**Hand-over note: visit to a contract machining company, two-shift operation**

The customer runs its own machining centres, maintains them itself and pays for every repair. It wants a six-axis machine tending arm with a hollow wrist and a twin gripper. The arm lifts raw blanks from a fixture table into the machine and brings finished parts back. Other shops have the same need, so plan for 2,000 arms a year.

**Work**
- Payload 20 kg at the tool face, gripper included, with its centre of mass 100 mm ahead of that face.
- Reach 1,811 mm from the upright axis to the wrist centre.
- Blanks up to 10 kg, held on a 50 mm round boss. Finished parts up to 4 kg, held on a 16 mm journal. One part is carried at a time, with no tool change between the two.
- At least 300° of turn at the base. The tool must point forward or straight down, and turn over by 180°.
- Main axes 175°/s or faster, wrist axes 360°/s or faster.
- Repeatability ±0.1 mm.

**Site**
- The floor plate must fit 400 × 520 mm.
- No more than 320 kg with floor plate and gripper, for the shop's crane.
- Supply: 200 V three-phase from the servo cabinet, 1 kW on average, and air at 6 bar.
- Coolant mist and chips: IP54 overall, IP67 for the wrist that enters the machine.
- Air and signal lines to the gripper go through the wrist, so that they cannot catch on the fixture.
- ISO 10218-1 applies.

**Upkeep**
- Their own fitters must be able to change hoses, backup cells and motors on site.
- Changing the cells must not lose the axis positions.
- Gear lubricant must be changed on site without opening a gear case.

**Cost**
- Aim for €15,000 to build, without the cabinet.

Processes and suppliers are open.

## Design

## What full stretch asks of the joints

The links are 790 mm from J2 to J3 and √(835² + 250²) = 871.6 mm from J3 to the wrist centre. With the 150 mm shoulder offset that makes just over 1,811 mm.

I estimate 30 kg for the lower arm, 34 for the elbow, 17 for the forearm and 4 for the tilting wrist. The payload's centre lies 200 mm beyond the wrist centre.

- **J2:** 9.81 × (20 × 1.86 + 30 × 0.38 + 34 × 0.91 + 17 × 1.41 + 4 × 1.72) ≈ 1,080 N m.
- **J3:** 9.81 × (20 × 1.07 + 34 × 0.12 + 17 × 0.62 + 4 × 0.93) ≈ 390 N m.
- **J4 and J5, tool level and forearm crosswise to it or in line:** 9.81 × (20 × 0.2 + 4 × 0.06) ≈ 42 N m.
- **J6:** a 10 kg blank 105 mm off the axis gives 10 N m.
- **J1** lifts no weight; it only swings an inertia of about 185 kg m². Its 2,450 N m peak reaches 195°/s (3.4 rad/s) in 0.26 s.

## Where the motors and cables go

| Choice | Taken | Rejected, and why |
|---|---|---|
| J1 | Hollow reducer, motor 115 mm off the axis | Motor on the axis: the harness must wrap round the 248 mm case, about 740 mm of loose cable for 340° |
| Lower arm | One arm on the right | Fork: a second arm and bearing, to avoid only about 125 N m of twist (75 kg × 0.17 m) |
| J5 and J6 motors | In the forearm | Behind the elbow: saves about 25 N m at J2 (4.2 kg × 0.6 m), but needs two nested tubes with their own bearings |
| J4 to J6 gearing | Single-start hypoid sets | Three more hollow precision reducers: more efficient, but they work against the €15,000 |
| Gripper air | One valve, two hoses | Two valves: four hoses to twist in the wrist, for a second part that nobody asked to carry |

## Six drives against their loads

| Axis | Ratio | Motor at full speed | Load | Rated / peak at joint |
|---|---|---|---|---|
| J1 | 35 × 89/26 = 120 | 3,900 of 4,000 rpm | inertia | 980 / 2,450 N m |
| J2 | 135 | 3,940 of 4,000 | 1,080 | 1,225 / 3,060 |
| J3 | 131 | 3,930 of 4,000 | 390 | 412 / 1,030 |
| J4 | 40 × 2 = 80 | 4,800 of 5,000 | 42 | 110 / 300 |
| J5 | 50 × 39/21 = 93 | 5,570 of 6,000 | 42 | 55 / 160 |
| J6 | 38 × 34/26 = 50 | 4,560 of 6,000 | 10 | 40 / 110 |

A hypoid set this steep passes only about 60 %. J5's train gives 1.9 × 93 × 0.57 × 0.98 ≈ 98 N m. It must supply J5's own 55 and J6's reaction of 40, so J5 gets the slower spur pair, 21:39.

## Light ahead of the shoulder, heavy below it

J3 has about 22 N m to spare, which 2.4 kg more at the wrist would use up. The six castings from the lower arm to the wrist are therefore A356-T6. Base and turret are iron, where weight costs no holding torque.

The lower arm is a hollow box with 11 mm walls. Its narrowest section, 144 × 95 mm, has a modulus of about 160 cm³. J2's full peak gives 3,060 N m / 160 cm³ = 19 MPa there. The elbow's J3 plate is worse, an estimated 76 MPa at the drives' peaks, still to be tested. It runs on under the gear case and rises behind it in a haunch. Sand-cast A356-T6 endures only about 60 MPa in fatigue, so the plate must be thickened or the peaks lowered before release.

Twelve M12 screws hold the lower arm to J2. At some 60 kN each, a bare 18 mm head would press on the aluminium with about 540 MPa. Hardened 30 mm washers bring that to about 106 MPa.

## A wrist with a hole through it

J4 and J6 keep a 50 mm bore. The ISO 9409-1 patterns of 50 and 63 centre on a recess that this bore removes, and the 80 pattern puts its screws on the rim of our 80 mm face. The tool face therefore has its own pattern: an 80 mm spigot, eight M5 on 68 mm and one dowel.

Two 4 mm hoses and a 3.8 mm lead pass a guide eye and a 45 mm polyamide bush, the narrowest place in J6's bore; the forearm's guide tube narrows to 28 mm. They lie loose for 1,100 mm up to a clamp under the tool plate. J4's 200° and J6's 270° can add up to 470°, or about 430° a metre. I treat these lines as wear parts. Torsion-rated leads are commonly listed for 360° a metre at most, so they need more loose length, or the controller a limit on the two angles' sum.

## Holding blank and finished part

The three-jaw gripper presses with 600 N a jaw. At a friction of 0.15 it holds 270 N; a 10 kg blank accelerated at 3 m/s² needs 128 N. The two-jaw gripper holds 105 N against 51 N for the finished part. Both keep the twofold margin that a friction grip needs. J1 at full speed and full reach would give 3.4² × 2.0 = 23 m/s², so the controller holds loaded moves to 3 m/s².

With plain tees on the tool, the jaws would let the part fall if the air failed or a twisted hose burst. The double tee there therefore has a piloted check valve in the closing line. It keeps the pressure in until the opening line is fed, and a sunk hand vent lets it out before a hose is changed there. How long the grip then lasts is to be tested. The floor valve has two coils and no spring, so it holds its position without current.

## How 2,000 a year are made

| Pieces | Material | Process, and what it asks |
|---|---|---|
| Base; turret | Cast iron; ductile iron | Sand casting over cores, 3 mm stock on machined faces |
| Lower arm, elbow, forearm, wrist case, lid, tilting housing | Aluminium A356-T6 | Sand casting: in most of them cores form hollows that a die could not release |
| Three covers | ABS | Injection moulding, 3.5 mm wall, drafted |
| Hood, channel, brackets, panels | Steel DC01 or S235 | Laser and bend: no tooling |
| Base plate | Steel S235, 25 mm | Laser, then tapped |
| Spindle, pipe, hub, flange | Steel C45 | Turned; seal lands hardened and ground |
| J4 caps and motor plate, tool plate | Aluminium 6061-T6 | Turned or milled |
| Spur gears | 16MnCr5 | Hobbed, case-hardened, ground |
| Fingers, J1 stop | Steel C45 | Milled from bar |
| Gaskets | NBR, foam, gasket paper | Steel-rule die |

Motors, cycloidal reducers, bearings, seals and grippers are bought. Hypoid and mitre sets are cut to drawing and lapped in pairs. Shims set their backlash.

## Building it, and getting back in

The J1 reducer and cable pipe go under the turret, and both onto the base. The J2 reducer, lower arm, J3 reducer and elbow follow, then the forearm with its two motors. The wrist is built on the bench and closes the forearm with six M8 screws. Harnesses are drawn in through the base's open window.

J1's pinion is 56 mm over its teeth and leaves through a 62 mm bore, so that motor lifts out complete. J4's does the same. The tool comes off at the double tee and a sensor box. A sight glass shows J4's oil.

## Check against the brief

- **Reach:** met, 1,811 mm.
- **Payload:** to be tested. On the estimated masses, static loads stay within rated torque at full reach; J3 is tightest at about 95 %, so the links must be weighed.
- **Speeds:** met with empty jaws, 175°/s at the slowest main axis and 360°/s at the slowest wrist axis. With J5 and J6 both at 360°/s, J6's motor turns 5,960 of 6,000 rpm. With a part at full reach, J1 is held to √(3 / 2.0) = 1.2 rad/s, or 70°/s, and J2 and J3, over 1.86 and 1.07 m, to 73 and 96°/s. The small gripper's fingertips lie 0.26 m from the wrist centre and 0.14 m off J6's axis. A part there holds J4 and J5 to √(3 / 0.26) = 3.4 rad/s, or 195°/s, and J6 to √(3 / 0.14) = 4.6 rad/s, or 265°/s. So with a part the speeds are missed: that needs a stronger or form-fitting grip, or your consent, not yet asked.
- **Turn and tool attitude:** met, 340° at J1. With this tool J5 is held to ±95°, because the plate's long end would meet the wrist case at 98°. J6 has ±270°. The tool points straight down only while the forearm rises 5° or less above level; whether that covers your table and machine has to be worked out.
- **Parts, no tool change:** no tool change is needed. The grip holds against slipping by calculation, twice over, up to 3 m/s², and is to be tested with coolant on the jaws and in an emergency stop, where the brakes and not the controller set the deceleration. Above about 16 m/s² (105 N / 4 kg − 9.8) the finished part slips, so the brakes' deceleration must be calculated first, as must the tilting moment of a part held level. Both grippers open together, so the arm cannot pick up a second part while it holds one.
- **Lines through the wrist:** route met, but they can still catch, which misses the brief: between the forearm and the wrist's bore they cross a short gap in the open, held by the guide eye. At the tool they bow out almost 50 mm beyond the plate's edge. Their clearance to the fixture there and their life under twist are to be tested. Both places need a smooth guard, whose clearance to the tilting wrist has to be worked out.
- **Repeatability, IP54 and IP67, average power:** to be tested.
- **200 V and 6 bar:** met; the motors and grippers are rated for them.
- **Floor plate:** met, 360 × 460 mm of 400 × 520.
- **Mass:** an estimated 288 kg against 320, to be confirmed by weighing the castings.
- **ISO 10218-1:** to be assessed. All axes have brakes; J1 to J3 have hard stops.
- **Upkeep:** hoses, cells and lubricant met: each gear case has plugs to fill and drain it, and the cells are changed with the cabinet on, which keeps the positions. Meanwhile a key switch on the cabinet locks both channels of its stop circuit open, and the fitter keeps the key, so that the arm cannot move over him. Motors J1 to J4 are met, with the arm slung while J2's or J3's brake is out, and J4's oil drained and the forearm held against turning before its motor comes off. Motors J5 and J6 are met, but slowly: they are screwed in from the wrist seam, so changing one means draining the wrist's oil and taking the wrist off. That is the price of a compact, sealed forearm; whether it suits your fitters is still open.
- **J5 drive:** 98 N m against 95, before seal drag. This is the thinnest margin in the arm and is to be tested first.
- **Volume:** the chosen processes suit 2,000 a year.
- **Cost:** not costed; prices for castings and bought parts must be gathered. Hypoid wrist gearing, sand castings, untooled sheet parts and the single valve serve it.

The model that follows does not yet include the line guards. The floor valve, the key switch and the 3 m/s² limit lie outside it, on the floor and in the cabinet. We will not release the arm to you without all four, because people could be hurt or the lines could catch, nor before the elbow's J3 plate is thickened or the drives' peaks are lowered.

design.py (build123d, millimetres) builds the pieces and their assembly, and ends with product, the parts list, where each made piece names the folder of its shop programs. Its other words: bodies: what moves as one, the first standing still; joins: how the copies of a body hold; joints: a tree, each at 0 in the pose drawn; loops: pins that close a linkage; couples: gears, screws, belts and cables; order: each copy with the way it comes from, and how far; show: about six seconds of the product at work; stands: false if it is held, hung or bolted down; mounted: what a wall, door or bench holds; along: threaded on before the wire is fixed; yearly: how many are made in a year; spec: the ratings, loads, sizes and flows of such a product; drives: what moves each axis; tools: tool points with their payload; harnesses: wires and cables with their ends, holds and runs, cut to length. Part 1 of 6:

FILE: design.py
"""Six-axis machine tending arm, 20 kg at 1811 mm, with a hollow wrist and a twin gripper.

Each link has its own frame on its joint: x forward, y to the robot's left, z up, with the lower arm upright and the forearm level.
"""
import math
from collections import namedtuple
from functools import cache

from build123d import *


SHOULDER_X, SHOULDER_Z, ARM_L, ELBOW_RISE, FOREARM_L, WRIST_L = 150, 525, 790, 250, 835, 100
POSE = {"J1": 0, "J2": -33, "J3": -33, "J4": 0, "J5": -90, "J6": 0}  # J3 counts from the lower arm
RANGE = {"J1": (-170, 170), "J2": (-100, 160), "J3": (-90, 190), "J4": (-200, 200), "J5": (-180, 180), "J6": (-450, 450)}

X, Y, Z, O = Vector(1, 0, 0), Vector(0, 1, 0), Vector(0, 0, 1), Vector(0, 0, 0)
BASE_PLATE_T = 25
BASE = Pos(0, 0, BASE_PLATE_T) * Rot(0, 0, -90)
TURRET = BASE * Rot(0, 0, POSE["J1"])
ARM = TURRET * Pos(SHOULDER_X, 0, SHOULDER_Z) * Rot(0, POSE["J2"], 0)
ELBOW = ARM * Pos(0, 0, ARM_L) * Rot(0, -POSE["J3"], 0)
BARREL = ELBOW * Pos(0, 0, ELBOW_RISE)  # on the J4 axis, fixed to the elbow
FOREARM = BARREL * Rot(POSE["J4"], 0, 0)
HEAD = FOREARM * Pos(FOREARM_L, 0, 0)  # on the J5 axis, fixed to the forearm
WRIST = HEAD * Rot(0, -POSE["J5"], 0)
FLANGE = WRIST * Rot(POSE["J6"], 0, 0)
TOOL = FLANGE * Pos(WRIST_L, 0, 0) * Rot(0, 90, 0)  # z leaves the flange face

DRAFT = math.tan(math.radians(1.5))
SHUT_OFF = math.tan(math.radians(3))  # the lean of open edges along which a mould's halves shut on each other
STOCK = 3  # on machined faces of castings
LEAD_IN, SEAL_LEAD = 0.5, 4
EDGE_BREAK = 0.3  # on cut edges that a hand meets, by a chamfer mill or by tumbling; drawn square
PLAY, PILOT_PLAY = 0.04, 0.02  # off the diameter of a turned spigot, and of the ground pilot of a motor, a reducer or a gear
LINK_SEAT_PLAY = 0.15  # on seats that centre a link and no gear mesh, which a circular pass then holds without gauging
JOURNAL_PRESS = 0.01  # k5 under a bearing's inner ring
CLAMP_GAP = 0.15  # a seat or journal is this much shorter than the ring that is clamped on it
SHIM_T = 0.5  # each shim is picked for the backlash or preload of its place
SHIM_PLAY = 0.3  # in the bore of a laser-cut shim
GASKET_T, GASKET_GAP = 1, 0.8  # as cut, and as squeezed
FINE_PITCH = {10: 1, 16: 1.5, 20: 1.5}  # of ports for DIN 908 plugs, sight glasses and EN 62444 glands
PITCH = {3: 0.5, 4: 0.7, 5: 0.8, 6: 1, 8: 1.25, 10: 1.5, 12: 1.75, 16: 2, 20: 2.5}
CLEARANCE = {3: 3.4, 4: 4.5, 5: 5.5, 6: 6.6, 8: 9, 10: 11, 12: 13.5, 16: 18}
CAP_HEAD = {3: (5.5, 2.5), 4: (7, 3), 5: (8.5, 4), 6: (10, 5), 8: (13, 6), 10: (16, 8), 12: (18, 10), 16: (24, 14)}  # ISO 4762: head, key
COUNTERBORE = {3: 6.5, 4: 8, 5: 10, 6: 11, 8: 15, 10: 18, 12: 20, 16: 34}
DRILL_POINT = math.tan(math.radians(20)) / 2  # the 140 degree point's height, in diameters


# ---------------------------------------------------------------- sketches and features

def spot(axis, s, u, v):
    """The point s along an axis; u and v are the other two coordinates, in the order x, y, z."""
    return Vector({"X": (s, u, v), "Y": (u, s, v), "Z": (u, v, s)}[axis])


def polar(r, angle):
    return r * math.cos(math.radians(angle)), r * math.sin(math.radians(angle))


def circle(axis, centre, d, angles, first=0):
    """Places on a bolt circle: at the given angles, or that many evenly spaced."""
    angles = [first + 360 * k / angles for k in range(angles)] if isinstance(angles, int) else angles
    return [Vector(centre) + spot(axis, 0, *polar(d / 2, a)) for a in angles]


def facing(at, way, toward=None):
    """A place whose z points along way and whose x points toward."""
    return Plane(origin=at, x_dir=toward, z_dir=way).location


def box(u0, u1, v0, v1, r=0):
    return [(u0, v0, r), (u1, v0, r), (u1, v1, r), (u0, v1, r)]


def disc(d):
    return box(-d / 2, d / 2, -d / 2, d / 2, d / 2)


def octagon(across, flat, r=0, u=0, v=0):
    a, b = across / 2, flat / 2
    return [(u + p, v + q, r) for p, q in ((a, -b), (a, b), (b, a), (-b, a), (-a, b), (-a, -b), (-b, -a), (b, -a))]


def mirrored(half):
    """The outline of which half lies on one side of v = 0."""
    return [*half, *((u, -v, *r) for u, v, *r in reversed(half) if v)]


def bends(corners):
    """For each corner (u, v, radius): itself, the ways to its neighbours, its radius, and +1 if it turns left."""
    points = [Vector(*c[:2]) for c in corners]
    for k, (p, c) in enumerate(zip(points, corners)):
        back, on = (points[k - 1] - p).normalized(), (points[(k + 1) % len(points)] - p).normalized()
        yield p, back, on, c[2] if len(c) > 2 else 0, math.copysign(1, on.cross(back).Z)


def rounded(corners):
    """For each corner: where its arc starts, its middle and its end."""
    for p, back, on, r, _ in bends(corners):
        half = math.radians(back.get_angle(on)) / 2
        run = r / math.tan(half)
        yield (p + back * run, p + (back + on).normalized() * (r / math.sin(half) - r), p + on * run) if r else (p, p, p)


def inset(corners, by):
    """An anticlockwise outline moved inward."""
    moved = []
    for p, back, on, r, turn in bends(corners):
        a, b = back.cross(Z), Z.cross(on)
        q = p + (a + b) * (by / (1 + a.dot(b)))
        moved.append((q.X, q.Y, max(r - turn * by, 1) if r else 0))
    return moved


def sketch(corners, axis="Z", s=0):
    arcs = [[spot(axis, s, p.X, p.Y) for p in arc] for arc in rounded(corners)]
    edges = []
    for (start, middle, end), following in zip(arcs, arcs[1:] + arcs[:1]):
        if (end - start).length > 1e-6:
            edges.append(Edge.make_three_point_arc(start, middle, end))
        if (following[0] - end).length > 1e-6:
            edges.append(Edge.make_line(end, following[0]))
    return Face(Wire(edges))


def prism(axis, corners, s0, s1):
    return Solid.extrude(sketch(corners, axis, s0), spot(axis, s1 - s0, 0, 0))


def lofted(axis, rows):
    """A body through rows of (place along the axis, outline)."""
    return Solid.make_loft([sketch(corners, axis, s).outer_wire() for s, corners in rows], ruled=True)


def drafted(axis, corners, s0, s1, parting):
    """A prism that has this outline at the parting and tapers away from it."""
    parting = min(max(parting, s0), s1)
    return lofted(axis, [(s, inset(corners, abs(s - parting) * DRAFT)) for s in sorted({s0, parting, s1})])


def softened(body, way, r):
    """The body with the rim of its end face rounded."""
    return body.fillet(r, body.faces().sort_by(Axis(O, way))[-1].edges())


def turned(profile, axis="Z", centre=O):
    """A body of revolution from corners (diameter, place along the axis, radius)."""
    corners = [(s, d / 2, *r) if axis == "X" else (d / 2, s, *r) for d, s, *r in profile]
    half = sketch(corners, "Y" if axis == "Z" else "Z").translate(centre)
    return Solid.revolve(half, 360, Axis(centre, spot(axis, 1, 0, 0)))


def broken(profile, by=LEAD_IN):
    """A turned profile, anticlockwise, with a chamfer on each outside corner."""
    out = []
    for p, back, on, _, turn in bends([(d / 2, s) for d, s in profile]):
        sharp = turn > 0 and p.X > 0 and abs(back.dot(on)) < 0.01
        out += [(round(2 * q.X, 3), round(q.Y, 3)) for q in ((p + back * by, p + on * by) if sharp else (p,))]
    return out


def seal_lead(d, s, way, length=SEAL_LEAD):
    """The corners of the 27 degree cone that opens a seal's lips; its narrow end lies at s, and the land follows it that way."""
    return [(d - length, s), (d, s + way * length)][::way]


def tube(bore, d, s0, s1):
    return [(bore, s0), (d, s0), (d, s1), (bore, s1)]


def rod(at, way, d, length):
    return Solid.make_cylinder(d / 2, length, Plane(origin=at, z_dir=way))


# A machined feature starts at each of its spots and goes in against way. Kinds: drill, tap, ream, bore (flat floor), seat (a bore that fits,
# with a lead-in), mouth (the lead-in alone), far mouth (one that is cut through its bore), flat (d is an outline round the spot),
# trench (d is its two diameters) and tick (a V-groove; d is its run).
Cut = namedtuple("Cut", "kind spots way d depth fine", defaults=[False])


def faced(spots, way, d, high=STOCK + 1):
    """A round face, machined down to the spots."""
    return Cut("bore", [Vector(p) + way * high for p in spots], way, d, high)


def flat(at, way, corners, high=STOCK + 1):
    """A face of any outline, machined down to the level of at."""
    return Cut("flat", [Vector(at) + way * high], way, corners, high)


def pilot_seat(at, way, d, depth):
    """H7, for a spigot. Over 100 it is finished by a circular pass and gauged, not bored"""
    return Cut("seat", [Vector(at)], way, d, depth)


def clamped_seat(at, way, bearing):
    """For an outer ring whose face lies at this place, and stands proud for its cap."""
    return pilot_seat(Vector(at) - way * CLAMP_GAP, way, bearing[1], bearing[2] - CLAMP_GAP)


def ports(places, d=10, high=6, tapped=11):
    """Tapped ports for grease and oil, each with its spot face and passage."""
    return [cut for at, way, depth in places for cut in (faced([at], way, 1.5 * d + 1, high), Cut("tap", [at], way, d, tapped, True), Cut("drill", [at], way, d - FINE_PITCH[d], depth))]


def zero_mark(at, way, run):
    """One of two ticks that line up when their axis stands at zero"""
    return Cut("tick", [Vector(at)], way, Vector(run), 0.8)


def raised(cut, by):
    return cut._replace(spots=[Vector(p) + by for p in cut.spots])


def axis_of(way):
    return max(zip("XYZ", way), key=lambda pair: abs(pair[1]))[0]


def pitch_of(cut):
    return (FINE_PITCH if cut.fine else PITCH)[cut.d]


def pilot_hole(cut):
    """Diameter and depth of the drilled hole."""
    if cut.kind == "tap":
        return round(cut.d - pitch_of(cut), 1), cut.depth + 2 * pitch_of(cut)
    return (round(cut.d - 0.2, 1), cut.depth + 1) if cut.kind == "ream" else (cut.d, cut.depth)


def cutter(cut):
    if cut.kind == "flat":
        return [Solid.extrude(sketch(cut.d, axis_of(cut.way)).translate(p), cut.way * -cut.depth) for p in cut.spots]
    if cut.kind == "tick":
        half = [(0, -cut.depth), (3, 3 - cut.depth), (0, 3 - cut.depth)]
        vee = prism("X", [*half[:2], (-3, 3 - cut.depth)], 0, cut.d.length) + Solid.revolve(sketch(half, "X"), 180, Axis.Z)
        return [facing(p, cut.way, cut.d) * vee for p in cut.spots]
    if cut.kind == "bore":
        profile = tube(0, cut.d, -cut.depth, 0)
    elif cut.kind == "trench":
        profile = tube(*cut.d, -cut.depth, 0)
    elif cut.kind in ("mouth", "far mouth"):
        inner = cut.depth * (-1 if cut.kind == "mouth" else 1)
        profile = [(0, inner), (cut.d + 2 * (LEAD_IN - cut.depth), inner), (cut.d + 2 * LEAD_IN, 0), (0, 0)]
    elif cut.kind == "seat":
        profile = [(0, -cut.depth), (cut.d, -cut.depth), (cut.d, -LEAD_IN), (cut.d + 2 * LEAD_IN, 0), (0, 0)]
    else:
        d, depth = pilot_hole(cut)
        step = [] if cut.kind == "drill" else [(d, -cut.depth), (cut.d, -cut.depth)]
        profile = [(0, -depth - DRILL_POINT * d), (d, -depth), *step, (cut.d, 0), (0, 0)]
    tool = turned(profile)
    return [facing(p, cut.way) * tool for p in cut.spots]


def blend_in(shape, r=3):
    """Adds a shape, and rounds the corners that it makes with what is there."""
    add(shape)
    fillet(edges(Select.NEW), r)


def machine(cuts):
    add([tool for cut in cuts for tool in cutter(cut)], mode=Mode.SUBTRACT)


class Bolts(namedtuple("Bolts", "d length spots way grip washer", defaults=[None])):
    """Socket screws at spots on a joint face; their heads lie grip away from it, along way, on washers (bore, outside, thickness) if they have any."""

    def heads(self):
        return [Vector(p) + self.way * self.grip for p in self.spots]

    def seats(self):
        return [p - self.way * self.washer[2] for p in self.heads()] if self.washer else self.heads()

    def tapped(self, depth=None):
        return Cut("tap", self.spots, self.way, self.d, depth or math.ceil(self.length - self.grip + 1.5 * PITCH[self.d]))

    def clear(self):
        return Cut("drill", self.seats(), self.way, CLEARANCE[self.d], self.grip + 0.5)

    def sunk(self, high):
        return faced(self.seats(), self.way, self.washer[1] + 0.5 if self.washer else COUNTERBORE[self.d], high)


class Pins(namedtuple("Pins", "d length spots way relieved under", defaults=[None, 0])):
    """Dowels across a joint face: tight in the piece whose face looks along way, and 0.02 loose in the other."""

    def tight(self):
        return Cut("ream", self.spots, self.way, self.d, self.length / 2)

    def loose(self):
        return Cut("ream", self.spots, -self.way, self.d + 0.02, self.length / 2 + 1)

    def through(self, t):
        """The loose hole, from the far side of a wall."""
        return Cut("ream", [p + self.way * t for p in self.spots], self.way, self.d + 0.02, t + 1)

    def round_one(self):
        """The first of a pair, which locates."""
        return self._replace(spots=self.spots[:1])

    def diamond_one(self):
        """The second of a pair, which only clocks: relieved toward the first and undersize, it takes up 0.2 of error in their distance."""
        return self._replace(spots=self.spots[1:], relieved=self.spots[1] - self.spots[0], under=0.15)


def clocking(size, centre, pcd, angle, way):
    """One diamond pin beside a pilot: relieved toward the axis, so that it only clocks."""
    (place,) = circle(axis_of(way), centre, pcd, [angle])
    return Pins(*size, [place], way, place - Vector(centre))


# Sheet metal: a leaf has an anticlockwise outline, holes (u, v, d) or outlines, and folds (corner, angle, leaf) on the edge
# that follows that corner. A folded leaf's outline starts with that edge, along its u; a positive angle folds up.
Leaf = namedtuple("Leaf", "corners holes folds", defaults=[(), ()])
Sheet = namedtuple("Sheet", "plane t leaf cuts")


def fold_edge(leaf, k):
    """The fold's frame in its leaf, y outward, and its width."""
    p, q = (Vector(*leaf.corners[i % len(leaf.corners)][:2]) for i in (k, k + 1))
    return facing(q, Z, p - q), (p - q).length


def tab(width, length, r=3):
    return [(0, 0), (width, 0), (width, length, r), (0, length, r)]


def fold_centre(angle, t):
    return Z * (2 * t if angle > 0 else -t)


def fold_turn(angle, t):
    return Pos(fold_centre(angle, t)) * Rot(angle, 0, 0) * Pos(-fold_centre(angle, t))


def fold_up(place, t, leaf):
    """Adds a leaf and all that is folded from it; the inner radius is one thickness."""
    holes = [sketch(h) if isinstance(h, list) else Face(Wire.make_circle(h[2] / 2)).translate((*h[:2], 0)) for h in leaf.holes]
    add(place * Solid.extrude(Face(sketch(leaf.corners).outer_wire(), [h.outer_wire() for h in holes]), Z * t))
    for k, angle, child in leaf.folds:
        edge, width = fold_edge(leaf, k)
        add(place * edge * Solid.revolve(sketch(box(0, width, 0, t), "Y"), abs(angle), Axis(fold_centre(angle, t), X * angle)))
        fold_up(place * edge * fold_turn(angle, t), t, child)


def sheet_piece(sheet):
    with BuildPart() as piece:
        fold_up(sheet.plane.location, sheet.t, sheet.leaf)
        if sheet.cuts:
            machine(sheet.cuts)
    return piece.part


def machined_piece(blank, cuts=()):
    with BuildPart() as piece:
        add(blank)
        if cuts:
            machine(cuts)
    return piece.part


def gasket(plane, corners, windows, bolts):
    """On a face that looks along the plane's normal; it is drawn unsqueezed."""
    holes = [(*list(plane.to_local_coords(p))[:2], CLEARANCE[bolts.d]) for p in bolts.spots]
    return Sheet(plane.offset((GASKET_GAP - GASKET_T) / 2), GASKET_T, Leaf(corners, [*windows, *holes]), [])


# A milled plate: its outline, its two faces along z, and its holes.
Plate = namedtuple("Plate", "corners z0 z1 cuts")


def plate_piece(plate):
    return machined_piece(prism("Z", *plate[:3]), plate.cuts)


def cast_piece(outside, cores, cuts):
    with BuildPart() as piece:
        add(outside)
        for core in cores:
            add(core, mode=Mode.SUBTRACT)
        machine(cuts)
    return piece.part


# ---------------------------------------------------------------- outer forms, as cast or moulded

BASE_HALF, BASE_H, BASE_SKIRT, FOOT_H = 171.5, 240, 4, 22
BASE_CONE, BASE_FLAT, PANEL_X = (356, 300), 163, -166
FOOT = [(BASE_HALF, 84, 5), (BASE_HALF, 158, 4), (158, BASE_HALF, 4), (84, BASE_HALF, 5), (66, 140, 4), (140, 66, 4)]


@cache
def base_outside():
    top = BASE_H + STOCK
    with BuildPart() as form:
        add(turned([(0, BASE_SKIRT), (BASE_CONE[0], BASE_SKIRT), (BASE_CONE[1], top, 10), (0, top)]).rotate(Axis.Z, 180))
        add(drafted("Z", box(-BASE_FLAT, BASE_FLAT, -BASE_FLAT, BASE_FLAT), 0, top + 1, 0), mode=Mode.INTERSECT)
        blend_in(softened(drafted("Z", box(PANEL_X - 8, -60, -112, 112, 10), BASE_SKIRT, 222, BASE_SKIRT), Z, 6), 4)  # connector box
        add(softened(drafted("Z", box(PANEL_X - 8, -100, -131, 131, 4), BASE_SKIRT, 62, BASE_SKIRT), Z, 2.4))  # pads beside the panel
        add(drafted("Z", box(-158, -120, -46, 46, 6), 215, top, 215))  # seat of the J1 stop
        add(prism("X", box(-135, 135, 0, 230), PANEL_X - 10, PANEL_X - 2), mode=Mode.SUBTRACT)
        with PolarLocations(0, 4):
            add(softened(drafted("Z", FOOT, -STOCK, FOOT_H + 2, BASE_SKIRT), Z, 2))
    return form.part


DECK_Z, DECK_TOP, DECK_D, PAD_Z, J1_MOTOR_Y = 301, 352, 270, 380, 115
SHOULDER = Vector(SHOULDER_X, 0, SHOULDER_Z)
TOWER_Y, RIM_Y = -77, 48  # the reducer's face and the rim round the J2 motor
TOWER_ROWS = [(TOWER_Y - STOCK, 111, 109), (-50, 110, 107), (0, 102, 92), (RIM_Y + 1, 94, 66), (74, 92, 64)]  # y, half width, corner
PAD_ROWS = [(-57, 66, 322, 8), (0, 72, 318, 8), (126, 69, 326, 12), (165, 68, 346, 12), (186, 67, 362, 8)]  # y, half width, underside, corner
FRONT_EYE, REAR_EYE = Vector(178, -40, 640), Vector(-152, 0, 349)
# The lower arm's buffer meets these squarely, 3 degrees beyond each end of J2's range
J2_STOP_LUGS = [[(48, 400), (48, 463.5), (-38, 435, 3), (-33, 420, 3)], [(150, 305), (185, 305, 6), (205, 323, 3), (190, 359.5, 3), (150, 359.5)]]


def tower_outline(half, r):
    return [(SHOULDER_X + half / 2 - 47, DECK_Z - STOCK, 3), (SHOULDER_X + half, SHOULDER_Z - 27, 90),
            (SHOULDER_X + half, SHOULDER_Z + half, r), (SHOULDER_X - half, SHOULDER_Z + half, r), (SHOULDER_X - half, DECK_Z - STOCK, 3)]


@cache
def turret_outside():
    under = DECK_Z - STOCK
    with BuildPart() as form:
        add(lofted("Y", [(y, tower_outline(half, r)) for y, half, r in TOWER_ROWS]))
        add(prism("X", [(72, 280), (90, 280), (90, 640), (RIM_Y, 640), (RIM_Y, 424, 180)], 0, 300), mode=Mode.SUBTRACT)
        add(prism("X", [(RIM_Y, 566), (RIM_Y, 640), (4, 640)], 110, 300)  # the filler over the J2 motor, cast in one with the barrel
            & lofted("Y", [(y, tower_outline(half + 1.5, r + 1.5)) for y, half, r in TOWER_ROWS[2:]]))
        blend_in(turned([(0, under), (DECK_D, under), (DECK_D, 326, 12), (DECK_D - 16, DECK_TOP, 5), (0, DECK_TOP)]), 4)
        add(lofted("Y", [(y, [(-w, low, r), (w, low, r), (w, PAD_Z + STOCK, 3), (-w, PAD_Z + STOCK, 3)]) for y, w, low, r in PAD_ROWS]))
        blend_in(turned([(0, under), (76, under), (112, 364), (0, 364)], "Z", Y * J1_MOTOR_Y))  # round the pinion
        blend_in(softened(drafted("Z", box(-176, -118, -42, 42, 14), 306, REAR_EYE.Z + 2, 306), Z, 4))  # lug for the rear eye
        add(softened(drafted("Z", box(FRONT_EYE.X - 16, FRONT_EYE.X + 16, FRONT_EYE.Y - 17, FRONT_EYE.Y + 17, 6), 605, FRONT_EYE.Z + 2, 605), Z, 2))
        add([prism("Y", lug, TOWER_Y, TOWER_Y + 18) for lug in J2_STOP_LUGS])
        for x0, x1, z0, z1 in ((116, 140, 598, COVER_TOP - COVER_WALL), (223, COVER_FRONT - COVER_WALL, 520, 544)):  # lugs for the cover
            add(drafted("Y", inset(box(x0, x1, z0, z1, 3), -5 * DRAFT), RIM_Y - 4, RIM_Y + 23, RIM_Y - 4))
        for x in (-52, 52):  # pads for the transport brackets
            add(prism("Y", box(x - 17, x + 17, 304, 334, 5), -134, 134))
    return form.part


HUB_Y, ARM_TOP_Y = -99, -122  # inner faces of the lower arm at J2 and J3
ARM_ROWS = [  # z, half width, inner face, its corner, start of the bevel, outer face, its half width, its crown
    (0, 122, HUB_Y - 2, 6, -152, -211, 100, 3), (24, 120, HUB_Y - 2, 6, -153, -215, 97, 3), (95, 105, HUB_Y - 3, 8, -164, -226, 74, 3),
    (115, 101, HUB_Y - 5, 8, -170, -227, 70, 2), (215, 80, -116, 10, -205, -225, 62, 2), (232, 77, -118, 10, -209, -225, 61, 2),
    (250, 76, -119, 10, -210, -224, 61, 2), (610, 72, -125, 10, -206, -220, 58, 2), (628, 73, -125, 10, -205, -220, 58, 2),
    (672, 81, -124, 9, -199, -219, 57, 2), (690, 82, -123, 8, -194, -219, 56, 2), (732, 82, -120, 5, -172, -216, 50, 2),
    (760, 82, -120, 4, -156, -204, 42, 3), (ARM_L, 82, -120, 4, -145, -182, 30, 6)]
CHANNEL_HALF, CHANNEL_LUG_W, CHANNEL_LUG_Y, CHANNEL_LUG_Z, ARM_CLIP_PADS = 44, 22, -247, (222, 612), ((-230, 128), (-224, 684))
HUB_FIELD, MARK_LUG = [(107, -186), (130, -192), (130, -150), (118, -156)], box(-108, -96, -14, 14, 3)  # a sunk field on each side of the J2 hub, and a lug on its rim
BUFFER_AT, ARM_STOP_AT = Vector(-18, -80, 191), Vector(0, -78, 678)


def arm_outline(half, inner, r, bevel, outer, back, crown):
    side = [(back, outer, 14), (half, bevel, 20), (half, inner, r)]
    return [(0, outer - crown), *side, (0, inner + half * DRAFT), *((-u, v, r) for u, v, r in reversed(side))]


@cache
def lower_arm_outside():
    rows = [(z, arm_outline(*sizes)) for z, *sizes in ARM_ROWS]
    with BuildPart() as form:
        add(lofted("Z", rows))
        for (z, corners), way in ((rows[0], Y), (rows[-1], -Y)):  # the hubs
            revolve(sketch(corners[:5], "Z", z), Axis(Z * z, way), 180)
        for side in (1, -1):
            add(lofted("Z", [(z, [(side * (x + out), y) for x, y in HUB_FIELD]) for z, out in ((-26, 5), (-16, -1), (16, -1), (26, 5))]), mode=Mode.SUBTRACT)
        add(drafted("X", MARK_LUG, 115, 120.5, 115))
        blend_in(softened(prism("Y", box(-54, 54, BUFFER_AT.Z - 33, BUFFER_AT.Z + 33, 32), -125, -101), Y, 4))
        blend_in(turned([(0, -125), (62, -125), (52, BUFFER_AT.Y + 2, 4), (0, BUFFER_AT.Y + 2)], "Y", (BUFFER_AT.X, 0, BUFFER_AT.Z)))
        for z in CHANNEL_LUG_Z:
            blend_in([prism("X", box(CHANNEL_LUG_Y, -214, z - 10, z + 10, 5), x, x + CHANNEL_LUG_W) for x in (-CHANNEL_HALF, CHANNEL_HALF - CHANNEL_LUG_W)])
        for y, z in ARM_CLIP_PADS:
            blend_in(prism("Y", box(-36, 36, z - 14, z + 14, 8), y - 2, -212), 2)
        blend_in(turned([(0, -130), (56, -130), (42, ARM_STOP_AT.Y, 6), (0, ARM_STOP_AT.Y)], "Y", Z * ARM_STOP_AT.Z), 4)
    return form.part


BARREL_REAR, BARREL_FRONT, ELBOW_PARTING = 81, 230, 120
BARREL_ROWS = [(BARREL_REAR - STOCK, 190, 88), (ELBOW_PARTING, 204, 96), (196, 199, 94), (BARREL_FRONT + STOCK, 158, 72)]  # x, across, flat
ELBOW_Y, ELBOW_PLATE_Y, J3_MOTOR_Y, BLOCK_Z, BLOCK_FRONT, ROOF_Z = -80, -70, -45, 92, 200, 92
J4_GLASS, SEAT_SPOTS, SIDE_PAD_Y = Vector(170, 99, 272), [Vector(x, y, ROOF_Z + 10) for x in (-30, 30) for y in (-30, 25)], 90
# The J3 plate carries the whole upper arm: it runs on under the gear case, and rises behind it in a haunch.
J3_PLATE = [(-80, -80, 55), (80, -80, 55), (87, 20, 60), (97, 70, 20), (97, 124), (52, 124, 20), (-14, 92, 60), (-80, 88, 30)]
# The lower arm's stop boss meets the two edges of this cheek, 3 degrees beyond each end of J3's range. In front it runs out along the gear case, as a gusset
CHEEK_FRONT = 180
J3_CHEEK, CHEEK_Y = [(80, 26.5, 3), (124, 28.5, 4), (128, 70, 30), (CHEEK_FRONT, 100, 10), (CHEEK_FRONT, 128, 6), (52, 128, 4), (40, 76, 3), (66, 56, 40)], -94


@cache
def elbow_housing_outside():
    with BuildPart() as form:
        add(lofted("X", [(x, octagon(across, side, 10, 0, ELBOW_RISE)) for x, across, side in BARREL_ROWS]))
        blend_in(drafted("X", box(-58, 56, 125, 175, 8), 84, 194, ELBOW_PARTING), 2)  # neck
        add(drafted("X", [(-74, 126, 6), (82, 126, 6), (106, 156, 10), (106, 218, 4), (0, 218), (0, 246), (-106, 246, 4), (-106, 152, 10)], 86, 136, ELBOW_PARTING))  # side pads
        add(drafted("X", box(70, 103.5, 206, 276, 4), ELBOW_PARTING, 149, ELBOW_PARTING))  # pad behind the sight glass
        blend_in(drafted("X", box(-72, 78, 126, 196, 4), 168, 186, ELBOW_PARTING), 4)  # rib
        add(softened(prism("Z", box(58, BLOCK_FRONT + 2, -79, 89, 10), BLOCK_Z - STOCK, 136), Z, 7))  # spur gear case
        blend_in(prism("Y", J3_PLATE, ELBOW_PLATE_Y - 2, J3_MOTOR_Y + STOCK), 4)
        add([prism("Y", J3_CHEEK, CHEEK_Y, -79), prism("Y", J3_CHEEK, -79, -70) & prism("Y", [(30, 20), (86, 20), (96, 70), (96, 95), (140, 95), (140, 130), (30, 130)], -79, -70)])
        add(prism("Y", box(72, 100, 107, 127, 4), 80, SIDE_PAD_Y + 2))  # pad on the gear case
        blend_in(prism("X", box(26, 80, 94, 122, 8), BLOCK_FRONT - 5, BLOCK_FRONT + 11))  # seat of the connector cover
        blend_in(rod(Y * (ELBOW_Y - STOCK), Y, 124, 14))
        add(softened(prism("Y", [(82, 79), (82, 114), (60, 114), (42, ROOF_Z + 2, 5), (-66, ROOF_Z + 2, 14), (-98, 60, 5), (-88, 50, 3), (-62, 79, 10)], ELBOW_PLATE_Y + 1, 44), Y, 2))  # roof over the J3 motor
        add([rod(p - Z * 16, Z, 20, 16) for p in SEAT_SPOTS])  # seats for the user's equipment
        for x in (104, 150):
            blend_in(prism("Z", box(x - 10, x + 10, -40, 40, 9), ELBOW_RISE + 90, ELBOW_RISE + 107))
    return form.part


ROOT_X, SEAM_X, HOOD_X, SIDE_Y = 232, 630, 602, -119
FOREARM_ROWS = [  # x, left side, right side, half height, width of the right side's arch
    (ROOT_X - STOCK, 54, -56, 66, 34), (280, 55, -60, 68, 34), (296, 55, -67, 69, 33), (358, 57, SIDE_Y + 5, 72, 31),
    (374, 58, SIDE_Y, 72, 31), (SEAM_X + STOCK, 58, SIDE_Y, 72, 31)]


def arch(right, half, width):
    return [(right + width, half, 14), (right + 1.5, half / 2, 75), (right, 0)]


def forearm_outline(left, right, half, width):
    return mirrored([(left + 1, 0), (left, 29, 8), (left - 42, half, 8), *arch(right, half, width)])


@cache
def forearm_outside():
    with BuildPart() as form:
        add(lofted("X", [(x, forearm_outline(*sizes)) for x, *sizes in FOREARM_ROWS]))
        add(prism("Z", [(HOOD_X, 70), (HOOD_X, 8, 10), (SEAM_X - 2, -8), (SEAM_X + 9, -8), (SEAM_X + 9, 70)], -80, 80), mode=Mode.SUBTRACT)  # the hood's mouth
    return form.part


CASE_FLANGE_X, CASE_Y, CASE_BOSS_Y, LID_Y, LID_TILT, LID_H = 653, -58, -52, -92, 18, 20
WRIST_CENTRE = X * FOREARM_L
LID_PLANE = Plane(origin=(FOREARM_L, LID_Y, 0), x_dir=(*polar(1, LID_TILT), 0), z_dir=(*polar(1, LID_TILT - 90), 0))
LID_OUTLINE = mirrored([(76, 72, 68), (-18, 72, 70), (-84, 36, 50)])
LID_CROWN, LID_PORT = mirrored([(61, 47, 45), (0, 47, 42), (-33, 27, 42)]), Vector(-27, 44, 13)
CASE_FLANGE = mirrored([(-25, 0), (-24, 18, 20), (-8, 42, 8), (-8, 72, 5), *arch(SIDE_Y, 72, 31)])
NECK_ROWS = [(CASE_FLANGE_X - 4, -38, 53, 66), (728, -47, 54, 67), (742, CASE_Y - 1, 55, 67), (FOREARM_L, CASE_Y - 1, 60, 68)]  # x, inner side, half heights there and outside


def lid_side():
    """All that lies beyond the lid's face, less the machining stock."""
    return LID_PLANE.location * prism("Z", box(-140, 140, -90, 90), STOCK - 1, 70)


@cache
def wrist_case_outside():
    with BuildPart() as form:
        add(prism("Y", [(FOREARM_L + polar(u, LID_TILT)[0], v, r - 2) for u, v, r in LID_OUTLINE], SIDE_Y - 6, CASE_Y))  # head
        blend_in(turned([(0, CASE_Y - 2), (130, CASE_Y - 2), (122, CASE_BOSS_Y + 2), (0, CASE_BOSS_Y + 2)], "Y", WRIST_CENTRE))
        add(lofted("X", [(x, mirrored([(y, low, 6), (-82, low + 1, 3), (-88, high, 3), (-98, high - 4, 12), *arch(SIDE_Y + 0.5, 72, 0)[1:]])) for x, y, low, high in NECK_ROWS]))
        add(prism("X", CASE_FLANGE, SEAM_X - STOCK, CASE_FLANGE_X + 2))
        add(softened(prism("Y", box(668, 726, -38, 38, 12), -55, -30), -Y, 5), mode=Mode.SUBTRACT)  # sunk panel beside the conduit
        add(lid_side(), mode=Mode.SUBTRACT)
    return form.part


def lid_boss():
    return turned([(0, 2), (19.6, 2), (19, LID_PORT.Z + 2), (0, LID_PORT.Z + 2)], "Z", (LID_PORT.X, LID_PORT.Y, 0))


@cache
def wrist_lid_outside():
    with BuildPart() as form:
        add(lofted("Z", [(1 - STOCK, inset(LID_OUTLINE, -0.1)), (4, inset(LID_OUTLINE, 0.1)), (LID_H - 2, inset(LID_CROWN, -4)), (LID_H, LID_CROWN)]))
        add(lid_boss())
        add(lofted("Z", [(3, box(56, 75.5, -13, 11, 2)), (LID_H - 2.5, box(57, 68, -12, 10, 2))]).rotate(Axis.Z, 34))  # flat pad between the upper front screws
    return form.part


COLLAR_X, COLLAR_D, RING_REAR, RING_FRONT, RING_R, BELL_D, BELL_Y, SPLIT_Y = 24, 81, 36, 68, 59, 112, -28, -45


@cache
def tilting_housing_outside():
    back, front = CASE_BOSS_Y + 1, RING_FRONT + STOCK
    with BuildPart() as form:
        add(softened(drafted("X", mirrored([(RING_R, RING_R, RING_R - 1), (-26, RING_R, 30), (back, 52, 4)]), RING_REAR, front, front), -X, 2))
        add(turned([(0, COLLAR_X - 2), (COLLAR_D, COLLAR_X - 2), (COLLAR_D + 1, 27), (102, RING_REAR + 1), (0, RING_REAR + 1)], "X"))
        add(turned([(0, SPLIT_Y - STOCK), (BELL_D - 1, SPLIT_Y - STOCK), (BELL_D - 1, -36, 6), (BELL_D - 16, BELL_Y, 6), (0, BELL_Y)], "Y"))
        add(drafted("X", box(38, 54.5, -24, 24, 4), 28, RING_REAR + 6, front))  # seat of the hose guide
        for z in (-52, 28):  # gussets
            add(prism("Z", [(18, -34), (RING_REAR + 3, -34), (RING_REAR + 3, -4), (20, -22, 4)], z, z + 24))
    return form.part


COVER_WALL, COVER_FOOT, COVER_END = 3.5, 382.5, 258
COVER_TOP, COVER_FRONT, COVER_REAR, COVER_EDGE = 619, 244, -76, 16
TURRET_COVER_ROWS = [(RIM_Y + 1, 650), (178, 650), (190, 648), (COVER_END - COVER_EDGE, 628)]  # y, height over J1


def turret_cover_form(wall=0):
    def outline(y, high, more=0):
        corners = [(COVER_REAR, 340, 26), (180, 340, 26), (COVER_FRONT, 470, 80), (COVER_FRONT, COVER_TOP, 42), (108, COVER_TOP, 8), (78, high, 26), (COVER_REAR, high, 26)]
        return y, inset(corners, wall + more + (y - RIM_Y - 1) * DRAFT)

    (mouth, *first), *rows = TURRET_COVER_ROWS
    y, *last = rows[-1]
    edge = [polar(COVER_EDGE - wall, a) for a in (22.5, 45, 67.5, 90)]
    return lofted("Y", [outline(mouth - bool(wall), *first), *(outline(*row) for row in rows), *(outline(y + out, *last, COVER_EDGE - wall - across) for across, out in edge)])


J3_COVER_HALF, J3_COVER_MOUTH, J3_COVER_END, J3_WINDOW_END = 80, J3_MOTOR_Y + STOCK + 1, 162, 138
J3_COVER = box(-J3_COVER_HALF, J3_COVER_HALF, -140, 76, 28)


def elbow_cover_form(wall=0):
    rows = [(y, inset(J3_COVER, wall + (y - J3_MOTOR_Y) * DRAFT)) for y in (J3_COVER_MOUTH - bool(wall), J3_COVER_END - wall)]
    return softened(lofted("Y", rows), Y, 18 - wall)


# ---------------------------------------------------------------- standard parts

@cache
def make_screw(d, length, high=None):
    (head, key), high = CAP_HEAD[d], high or d
    with BuildPart() as screw:
        add(turned([(0, -length), (0.8 * d, -length), (d, 0.1 * d - length), (d, 0), (head, 0), (head, high - 0.1 * d), (head - 0.2 * d, high), (0, high)]))
        with BuildSketch(Plane.XY.offset(high)):
            RegularPolygon(key / 2, 6, major_radius=False)
        extrude(amount=-0.55 * high, mode=Mode.SUBTRACT)
    return screw.part


@cache
def make_button_screw(d, length):
    head, high, key = 1.9 * d, 0.55 * d, 0.625 * d  # ISO 7380
    return hexagon_part([(0, -length), (0.8 * d, -length), (d, 0.1 * d - length), (d, 0), (head, 0), (head, 0.1 * d), (0.62 * head, high, 0.4 * d), (0, high)], key, 0.4 * high, high, Mode.SUBTRACT)


def hexagon_part(profile, across, z0, z1, mode=Mode.ADD):
    with BuildPart() as part:
        add(turned(profile))
        with BuildSketch(Plane.XY.offset(z0)):
            RegularPolygon(across / 2, 6, major_radius=False)
        extrude(amount=z1 - z0, mode=mode)
    return part.part


def round_piece(profile, axis="Z", cuts=()):
    return machined_piece(turned(profile, axis), cuts)


ANCHOR_WASHER_T, SPRING_WASHER = 3, (16.2, 27.4, 3.5)
SMALL_DOWEL, DOWEL, LARGE_DOWEL = (4, 10), (6, 16), (10, 20)  # ISO 2338


def make_anchor_bolt():
    d, length, across, high = ANCHORS.d, ANCHORS.length, 24, 10  # ISO 4017
    return hexagon_part([(0, -length), (d - 1.2, -length), (d, 0.6 - length), (d, 0), (across - 0.2, 0), (28, 1.5), (28, high - 1.5), (across - 0.2, high), (0, high)], across, -length, high, Mode.INTERSECT)


def make_slotted_screw(d, length):
    with BuildPart() as screw:  # ISO 1207
        add(turned(broken([(0, -length), (d, -length), (d, 0), (1.75 * d, 0), (1.75 * d, 0.65 * d), (0, 0.65 * d)], 0.3)))
        add(prism("Z", box(-d, d, -0.15 * d, 0.15 * d), 0.35 * d, d), mode=Mode.SUBTRACT)
    return screw.part


def make_anchor_washer():
    return round_piece(tube(17, 30, 0, ANCHOR_WASHER_T))


def make_spring_washer():
    with BuildPart() as washer:  # DIN 127 B, pressed flat
        add(turned(tube(*SPRING_WASHER[:2], 0, SPRING_WASHER[2])))
        add(prism("X", [(-1.8, -1), (-1, -1), (1.8, 4), (1, 4)], 0, SPRING_WASHER[1]), mode=Mode.SUBTRACT)
    return washer.part


def make_serrated_washer(bore, d, t):
    with BuildPart() as washer:  # DIN 6798 A, pressed flat
        add(turned(tube(bore, d, 0, t)))
        with PolarLocations(d / 2, 12):
            Box((d - bore) / 2, t, 4 * t, mode=Mode.SUBTRACT)
    return washer.part


@cache
def make_oil_plug():
    return hexagon_part([(0, -8), (9, -8), (10, -7.5), (10, 0), (14, 0), (14, 3), (0, 3)], 5, -2, 3, Mode.SUBTRACT)


@cache
def make_sight_glass():
    return hexagon_part([(0, -6), (16, -6), (16, 0), (19, 0), (19, 4), (12, 4), (12, 3.5), (0, 3.5)], 19.5, 0.5, 3)


CLINCH = {5: (6.4, 1.4, 8.7, 2), 6: (8.75, 2.2, 11.1, 4.1)}  # by thread: hole, length of the collar, diameter and height of the body
CLINCH_BITE = 0.08


@cache
def make_clinch_nut(d):
    """The sheet flows into an undercut behind its knurled collar; drawn as a plain press fit"""
    hole, collar, body, high = CLINCH[d]
    return round_piece([(d, -high), (body, -high), (body, 0), (hole + CLINCH_BITE, 0), (hole + CLINCH_BITE, collar), (d, collar)])


def clinch_hole(bolt, t=2):
    return Cut("drill", [p + bolt.way * 0.05 for p in bolt.spots], bolt.way, CLINCH[bolt.d][0], t + 0.5)


@cache
def make_key(width, high, length):
    with BuildPart() as key:  # DIN 6885 A
        with BuildSketch():
            SlotOverall(length, width)
        extrude(amount=high)
        chamfer(key.edges().filter_by(Plane.XY), 0.3 if width > 3 else 0.2)
    return key.part


def key_seat(width, high, length):
    return prism("Z", box(-length / 2, length / 2, -width / 2, width / 2, width / 2), 0, high)


LARGE_KEY, MIDDLE_KEY, SMALL_KEY = (8, 7, 20), (5, 5, 12), (3, 3, 10)
KEYWAY = {8: (4, 3.3), 5: (3, 2.3), 3: (1.8, 1.4)}  # DIN 6885: depth in the shaft and in the hub


def key_place(key, d, z):
    return facing((d / 2 - KEYWAY[key[0]][0], 0, z), X, Z)


@cache
def make_inner_ring(bore, d, width):
    """The row of balls or rollers is drawn as a ridge on this ring."""
    land, mid, ball = bore + 0.3 * (d - bore), (bore + d) / 2, min(0.25 * (d - bore), 0.6 * width)
    return round_piece([(bore, 0.3), (bore + 0.6, 0), (land, 0), (land, (width - ball) / 2), (mid, (width - ball) / 2), (mid + ball, width / 2),
                        (mid, (width + ball) / 2), (land, (width + ball) / 2), (land, width), (bore + 0.6, width), (bore, width - 0.3)])


@cache
def make_outer_ring(bore, d, width):
    land, mid, ball = d - 0.3 * (d - bore), (bore + d) / 2 + 0.1, min(0.25 * (d - bore), 0.6 * width)
    return round_piece([(land, 0), (d - 0.6, 0), (d, 0.3), (d, width - 0.3), (d - 0.6, width), (land, width), (mid, width - 0.6),
                        (mid, (width + ball) / 2), (mid + ball, width / 2), (mid, (width - ball) / 2), (mid, 0.6)])


# Taper roller bearings; the outer ring's back lies on z = 0. Widths: in all, of the inner and of the outer ring. The rollers lean toward an apex on the axis.
Taper = namedtuple("Taper", "name bore d width inner outer corner roller apex slant")
SMALL_TAPER, LARGE_TAPER = Taper(30202, 15, 35, 11.75, 11, 10, 0.6, 4.7, -58, 65.1), Taper(30203, 17, 40, 13.25, 12, 11, 1, 5.4, -66, 74.3)
TAPER_ROLLERS, TAPER_ANGLE, TAPER_LEAN = 14, 13.13, 11.06  # the outer raceway and the rollers, from the axis


@cache
def make_taper_outer_ring(bearing):
    slope = math.tan(math.radians(TAPER_ANGLE))
    with BuildPart() as ring:
        Cylinder(bearing.d / 2, bearing.outer, align=(Align.CENTER, Align.CENTER, Align.MIN))
        fillet(ring.edges().filter_by(GeomType.CIRCLE).sort_by(Axis.Z)[0], bearing.corner)
        Cone(0.04 - bearing.apex * slope, 0.04 + (bearing.outer - bearing.apex) * slope, bearing.outer, align=(Align.CENTER, Align.CENTER, Align.MIN), mode=Mode.SUBTRACT)
    return ring.part


@cache
def make_taper_inner_ring(bearing):
    _, bore, d, back, width, _, corner, roller, apex, slant = bearing
    half = math.radians(TAPER_ANGLE - TAPER_LEAN)  # the roller's own taper
    slope = math.tan(math.radians(TAPER_LEAN) - half)
    long = 0.68 * width
    low, high = back - 0.87 * width, back - 0.19 * width  # the raceway lies between two ribs
    r_low, r_high = (low - apex) * slope + 0.05, (high - apex) * slope + 0.05
    cage = (bore + d) / 4 + 0.2 * roller
    flare = 0.41 * width * math.tan(math.radians(TAPER_LEAN))
    with BuildPart() as ring:
        with Locations((0, 0, (low + high) / 2)):
            Cone(cage - flare, cage + flare, 0.82 * width)
            Cone(cage - flare - 0.12 * roller, cage + flare - 0.12 * roller, 0.82 * width, mode=Mode.SUBTRACT)
        with Locations(*[Rot(0, 0, 360 * k / TAPER_ROLLERS) * Pos(0, 0, apex) * Rot(0, TAPER_LEAN, 0) * Pos(0, 0, slant) for k in range(TAPER_ROLLERS)]):
            Cone((slant - long / 2) * math.tan(half), (slant + long / 2) * math.tan(half), long)
        with BuildSketch(Plane.XZ):
            Polygon((bore / 2, back - width), (r_low + 0.12 * roller, back - width), (r_low + 0.12 * roller, low), (r_low, low), (r_high, high),
                    (r_high + 0.35 * roller, high), (r_high + 0.35 * roller, back), (bore / 2, back), align=None)
        revolve(axis=Axis.Z)
        fillet(ring.edges().filter_by(GeomType.CIRCLE).group_by(Axis.Z)[-1].sort_by(SortBy.RADIUS)[0], corner)
    return ring.part


def face_to_face(bearing, z):
    """The places of a pair that takes thrust both ways, the far one first; its outer rings are held from z onward."""
    return [facing(Z * (z + 2 * bearing.width), -Z), Pos(Z * z)]


def inner_span(bearing, z):
    """Where the inner rings of that pair are clamped."""
    return z + bearing.width - bearing.inner, z + bearing.width + bearing.inner


CUP_WALL, CUP_PRESS, NEEDLE_COUNT = 1, 0.03, {18: 24, 25: 26}  # a drawn cup's bore in aluminium is R7; needles by shaft


@cache
def make_needle_cup(bore, d, width):
    needle = (d - bore) / 2 - CUP_WALL
    with BuildPart() as cup:
        Cylinder(d / 2, width)
        fillet(cup.edges().filter_by(GeomType.CIRCLE), 0.8 * CUP_WALL)  # drawn and rolled over
        Cylinder(d / 2 - CUP_WALL, width - 2 * CUP_WALL, mode=Mode.SUBTRACT)
        Cylinder(bore / 2 + 0.2 * needle, width, mode=Mode.SUBTRACT)  # the lips keep the cage in
    return Pos(0, 0, width / 2) * cup.part


@cache
def make_needles(bore, d, width):
    needle = (d - bore) / 2 - CUP_WALL
    middle, room = (bore + needle) / 2, width - 2 * CUP_WALL
    with BuildPart() as needles:
        Cylinder(middle + 0.25 * needle, room - 0.2)  # the cage
        Cylinder(middle - 0.2 * needle, room, mode=Mode.SUBTRACT)
        with PolarLocations(middle, NEEDLE_COUNT[bore]):
            Cylinder(needle / 2 - 0.01, room - 0.4 * needle - 0.6)
    return Pos(0, 0, width / 2) * needles.part


@cache
def make_flat_ring(bore, d, t=SHIM_T):
    return round_piece(tube(bore, d, 0, t))


def ring_shim(bearing, shoulder):
    """For a crossed roller bearing, whose rings lie flush: it ends with its gear's shoulder, clear of the outer ring and of the oil's way to the rollers"""
    return Sheet(Plane.XY, SHIM_T, Leaf(disc(shoulder), [(0, 0, bearing[0] + SHIM_PLAY)]), [])


def make_sealing_washer(screw, bore, d, t):
    """A hardened ring with a rubber bead bonded into it, which the head squeezes against shank and seat."""
    return round_piece([*tube(bore, d, 0, t), (screw, t / 2)])


def make_lip_seal(shaft, d, width):
    """DIN 3760 AS: the dust lip lies at z = 0."""
    lip = min(1, (d - shaft) / 12)
    return round_piece([(shaft + lip, 0), (d - 1, 0), (d, 0.6), (d, width), (d - 4 * lip, width), (d - 4 * lip, 0.3 * width), (shaft + 5 * lip, 0.3 * width),
                        (shaft + 5 * lip, 0.85 * width), (shaft + 3 * lip, 0.85 * width), (shaft, 0.6 * width), (shaft + 3 * lip, 0.3 * width), (shaft, 0.1 * width)])


CORD, GROOVE_W, GROOVE_DEEP = 2, 2.6, 1.6


@cache
def make_o_ring(spigot):
    with BuildPart() as ring:
        Torus(spigot / 2 - GROOVE_DEEP + CORD / 2, CORD / 2)
    return ring.part


def groove(spigot, s):
    """The corners of an O-ring's groove in a spigot, with s rising."""
    floor = spigot - 2 * GROOVE_DEEP
    return [(spigot - PILOT_PLAY, s - GROOVE_W / 2), (floor, s - GROOVE_W / 2), (floor, s + GROOVE_W / 2), (spigot - PILOT_PLAY, s + GROOVE_W / 2)]


FACE_RING_IN = GROOVE_DEEP - CORD / 2


def face_groove(spigot, s, inward):
    """The corners of a groove in an end face, from the axis outward, for the O-ring of that spigot."""
    small, large = (spigot - 2 * FACE_RING_IN + side * GROOVE_W for side in (-1, 1))
    return [(small, s), (small, s + inward * GROOVE_DEEP), (large, s + inward * GROOVE_DEEP), (large, s)]


CLIP_WALL, CLIP_LUG, CLIP_W = 2.8, 2, 15


@cache
def make_p_clip(d):
    """The screw stands on z; the bundle runs along y."""
    with BuildPart() as clip:
        add(rod((-d / 2 - 9, -CLIP_W / 2, d / 2 + CLIP_WALL + 0.2), Y, d + 2 * CLIP_WALL, CLIP_W))
        add(prism("Z", [(-d / 2 - 9, -7), (7, -7, 6), (7, 7, 6), (-d / 2 - 9, 7)], 0, CLIP_LUG))
        add([rod((-d / 2 - 9, -CLIP_W, d / 2 + CLIP_WALL + 0.2), Y, d, 2 * CLIP_W), rod(O, Z, 6.4, CLIP_LUG)], mode=Mode.SUBTRACT)
    return clip.part


class Clip(namedtuple("Clip", "d at way side")):
    """A P-clip screwed down at a place on a face; its bundle lies to that side of the screw."""

    def place(self):
        return facing(self.at, self.way, -self.side)

    def centre(self):
        return (self.place() * Pos(-self.d / 2 - 9, 0, self.d / 2 + CLIP_WALL + 0.2)).position

    def bolts(self):
        return Bolts(6, 10, [Vector(self.at)], self.way, CLIP_LUG)


# ---------------------------------------------------------------- servo motors: flange on z = 0, shaft to -z, sockets to +y

Motor = namedtuple("Motor", "frame length flange pilot pilot_h pcd screw shaft shaft_l collar key end_screw")
LARGE_MOTOR = Motor(130, 203, 14, 110, 5, 145, 8, 24, 58, 8, LARGE_KEY, 8)
J3_MOTOR = LARGE_MOTOR._replace(length=148)
J4_MOTOR = Motor(90, 110, 10, 80, 5, 100, 6, 14, 30, 6, MIDDLE_KEY, 5)
WRIST_MOTOR = Motor(60, 120, 8, 50, 5, 70, 5, 9, 31, 6, SMALL_KEY, 3)

END_PLATE_T, CODER_H, CODER_ACROSS, WRIST_CODER_H, SOCKET_H, WRIST_SOCKET_H, SOCKET_BACK, PILOT_SEAL_Z = 10, 42, 80, 25, 10, 3, 28, -2.4
CODER_BOLTS, BRAKE_SOCKET = Bolts(4, 16, circle("Z", O, 92, 4, 45), Z, 10), Vector(0, LARGE_MOTOR.frame / 2 + SOCKET_H, 34)


def regular_octagon(across, r=2):
    return octagon(across, across * math.tan(math.pi / 8), r)


def motor_bolts(motor, place, length):
    spots = [(place * Pos(p)).position for p in circle("Z", O, motor.pcd, 4, 45)]
    return Bolts(motor.screw, length, spots, Plane(place).z_dir, motor.flange)


def flange_holes(motor):
    bolts = motor_bolts(motor, Location(), 0)
    return Cut("tap", bolts.spots, -Z, bolts.d, motor.flange) if motor is WRIST_MOTOR else bolts.clear()


def motor_layout(motor):
    """Bore of the housing, and the spans of the brake and the stator along z"""
    return round(0.86 * motor.frame), (motor.flange, 0.3 * motor.length), (0.33 * motor.length, motor.length - 9)


def socket_flange(centre, side, thick):
    """Adds a square flange that faces +y, with its four screws."""
    add(prism("Y", box(-side / 2, side / 2, centre.Z - side / 2, centre.Z + side / 2, 3), centre.Y - thick, centre.Y))
    add([facing(p, Y) * make_screw(3, 3, 2) for p in circle("Y", centre, (side - 7) * math.sqrt(2), 4, 45)])


@cache
def make_motor_housing(motor):
    bore, _, _ = motor_layout(motor)
    half, waist = motor.frame / 2, octagon(motor.frame, 0.38 * motor.frame, 2)
    with BuildPart() as housing:
        add(prism("Z", octagon(motor.frame, 0.84 * motor.frame, 2), 0, motor.flange))
        chamfer(housing.faces().sort_by(Axis.Z)[0].edges(), 1)
        add(prism("Z", waist, motor.flange, motor.length))
        add(turned([(0, -motor.pilot_h), (motor.pilot - 1, -motor.pilot_h), (motor.pilot - PILOT_PLAY, 0.5 - motor.pilot_h), *groove(motor.pilot, PILOT_SEAL_Z), (motor.pilot - PILOT_PLAY, 0), (0, 0)]))
        for share in (0.27, 0.8):  # seams between the end shields and the stator
            add(prism("Z", box(-half, half, -half, half), share * motor.length, share * motor.length + 0.8) - prism("Z", inset(waist, 0.6), 0, motor.length), mode=Mode.SUBTRACT)
        if motor is not WRIST_MOTOR:
            socket_flange(Vector(0, half + 3, motor.length - SOCKET_BACK), 34, 5)
            add(rod(power_socket(motor), -Y, 26, SOCKET_H))
        if motor is LARGE_MOTOR:  # the others' brakes share the power socket
            socket_flange(Vector(0, half + 3, BRAKE_SOCKET.Z), 26, 5)
            add(rod(BRAKE_SOCKET, -Y, 14, SOCKET_H))
        add([rod(Z * motor.flange, Z, bore, motor.length - motor.flange - 6), rod(Z * -motor.pilot_h, Z, motor.shaft + 6.1, motor.length + 9)], mode=Mode.SUBTRACT)
        machine([flange_holes(motor)])
    return housing.part


@cache
def make_motor_stator(motor):
    bore, _, (z0, z1) = motor_layout(motor)
    gap, coil = 0.55 * bore + 1, 0.12 * (z1 - z0)
    return round_piece([(gap + 4, z0, 2), (bore - 5, z0, 2), (bore - 5, z0 + coil), (bore, z0 + coil), (bore, z1 - coil), (bore - 5, z1 - coil),
                        (bore - 5, z1, 2), (gap + 4, z1, 2), (gap, z1 - coil), (gap, z0 + coil)])


@cache
def make_motor_brake(motor):
    bore, (z0, z1), _ = motor_layout(motor)
    return round_piece([*tube(motor.shaft + 9, bore, z0, z1), (motor.shaft + 9, z1 - 3.8), (0.8 * bore + 1, z1 - 3.8), (0.8 * bore + 1, z1 - 7.2), (motor.shaft + 9, z1 - 7.2)])


def motor_key_place(motor):
    return key_place(motor.key, motor.shaft, -motor.collar - 2 - motor.key[2] / 2)


def shaft_end(motor):
    return Cut("tap", [Z * -motor.shaft_l], -Z, motor.end_screw, 3 * motor.end_screw)


@cache
def make_motor_rotor(motor):
    bore, (_, brake), (z0, z1) = motor_layout(motor)
    journal, coil = motor.shaft + 6, 0.12 * (z1 - z0)
    with BuildPart() as rotor:
        add(turned([(0, -motor.shaft_l), (motor.shaft - 1, -motor.shaft_l), (motor.shaft - 0.02, 0.5 - motor.shaft_l), (motor.shaft - 0.02, -motor.collar), (journal, -motor.collar),
                    (journal, brake - 7), (0.8 * bore, brake - 7), (0.8 * bore, brake - 4), (journal, brake - 4),  # brake disc
                    (journal, z0 + coil), (0.55 * bore, z0 + coil), (0.55 * bore, z1 - coil), (journal, z1 - coil),  # magnets
                    (journal, motor.length - 1), (8, motor.length - 1), (8, motor.length + 14), (40, motor.length + 14), (40, motor.length + 15), (0, motor.length + 15)]))  # code disc
        add(motor_key_place(motor) * key_seat(*motor.key), mode=Mode.SUBTRACT)
        machine([shaft_end(motor)])
    return rotor.part


def coder_bolts(motor):
    return CODER_BOLTS._replace(spots=[p + Z * (motor.length + END_PLATE_T) for p in CODER_BOLTS.spots])


@cache
def make_motor_cap(motor):
    """The red end plate and the pulse coder's cap."""
    top = motor.length + END_PLATE_T
    with BuildPart() as cap:
        if motor is WRIST_MOTOR:
            add(softened(prism("Z", octagon(motor.frame, 0.38 * motor.frame, 4), motor.length, motor.length + WRIST_CODER_H), Z, 2))
            add([rod(p, -Z, d, WRIST_SOCKET_H) for p, d in ((power_socket(motor), 18), (coder_socket(motor), 12))])
        else:
            add(prism("Z", octagon(motor.frame, 0.38 * motor.frame, 2), motor.length, top))
            add(softened(drafted("Z", regular_octagon(CODER_ACROSS, 8), top, top + CODER_H, top), Z, 4))
            socket_flange(coder_socket(motor), 28, 14)
        if motor.frame == LARGE_MOTOR.frame:
            for p in coder_bolts(motor).spots:  # lugs with the coder's screws
                add([rod(p, Z, 15, CODER_BOLTS.grip), Pos(p + Z * CODER_BOLTS.grip) * make_screw(CODER_BOLTS.d, 8)])
            ties = Bolts(5, 4, circle("Z", Z * motor.length, 122, [25, 115, 205, 295]), Z, 4.5)  # the end plate's screws
            machine([ties.sunk(6)])
            add([Pos(p) * make_screw(ties.d, ties.length) for p in ties.heads()])
        add(rod(Z * motor.length, Z, 50, 21), mode=Mode.SUBTRACT)
    return cap.part


@cache
def make_coder_board(motor):
    with BuildPart() as board:
        add(rod(Z * (motor.length + 19.4), Z, 50, 1.6))
        with Locations(Z * (motor.length + 18.4)), PolarLocations(15, 3):
            Box(9, 7, 2)
    return board.part


def power_socket(motor):
    if motor is WRIST_MOTOR:
        return Vector(0, -9, motor.length + WRIST_CODER_H + WRIST_SOCKET_H)
    return Vector(0, motor.frame / 2 + SOCKET_H, motor.length - SOCKET_BACK)


def coder_socket(motor):
    if motor is WRIST_MOTOR:
        return Vector(0, 14, motor.length + WRIST_CODER_H + WRIST_SOCKET_H)
    return Vector(0, CODER_ACROSS / 2 + 4, motor.length + END_PLATE_T + 20)


# ---------------------------------------------------------------- spur gears

Gear = namedtuple("Gear", "module teeth z0 z1 bore key blank")
BACKLASH = 0.08  # in modules


def tip(module, teeth):
    return module * (teeth + 2)


def tooth_half(module, teeth, r, backlash=BACKLASH):
    """Half the angle that a 20 degree involute tooth spans at that radius."""
    pitch = module * teeth / 2
    at_pitch, there = (math.acos(min(pitch * math.cos(math.radians(20)) / radius, 1)) for radius in (pitch, r))
    return math.degrees((math.pi / 2 - backlash) / teeth + math.tan(at_pitch) - at_pitch - math.tan(there) + there)


def tooth_gaps(gear):
    """The ring of metal that the hob takes; a tooth points along x."""
    m, pitch = gear.module, gear.module * gear.teeth / 2
    root, top = pitch - 1.25 * m, pitch + 1.1 * m
    half = lambda r: tooth_half(m, gear.teeth, r)
    radii = [root + (top - root) * k / 5 for k in range(6)]
    edges = []
    for k in range(gear.teeth):
        mid, following = 360 * k / gear.teeth, 360 * (k + 1) / gear.teeth
        rise, fall = ([Vector(polar(r, mid + side * half(r))) for r in radii[::-side]] for side in (-1, 1))
        edges += [Edge.make_spline(rise), Edge.make_line(rise[-1], fall[0]), Edge.make_spline(fall), Edge.make_line(fall[-1], polar(root, following - half(root)))]
    return Face(Wire.make_circle(top + 1), [Wire(edges)])


def gear_blank(gear):
    return broken(gear.blank, 0.3)


@cache
def gear_piece(gear):
    width = gear.key[0]
    with BuildPart() as wheel:
        add(turned(gear_blank(gear)))
        extrude(tooth_gaps(gear).translate(Z * gear.z0), gear.z1 - gear.z0, Z, mode=Mode.SUBTRACT)
        add(prism("Z", box(0, gear.bore / 2 + KEYWAY[width][1], -width / 2, width / 2), -100, 100), mode=Mode.SUBTRACT)
    return wheel.part
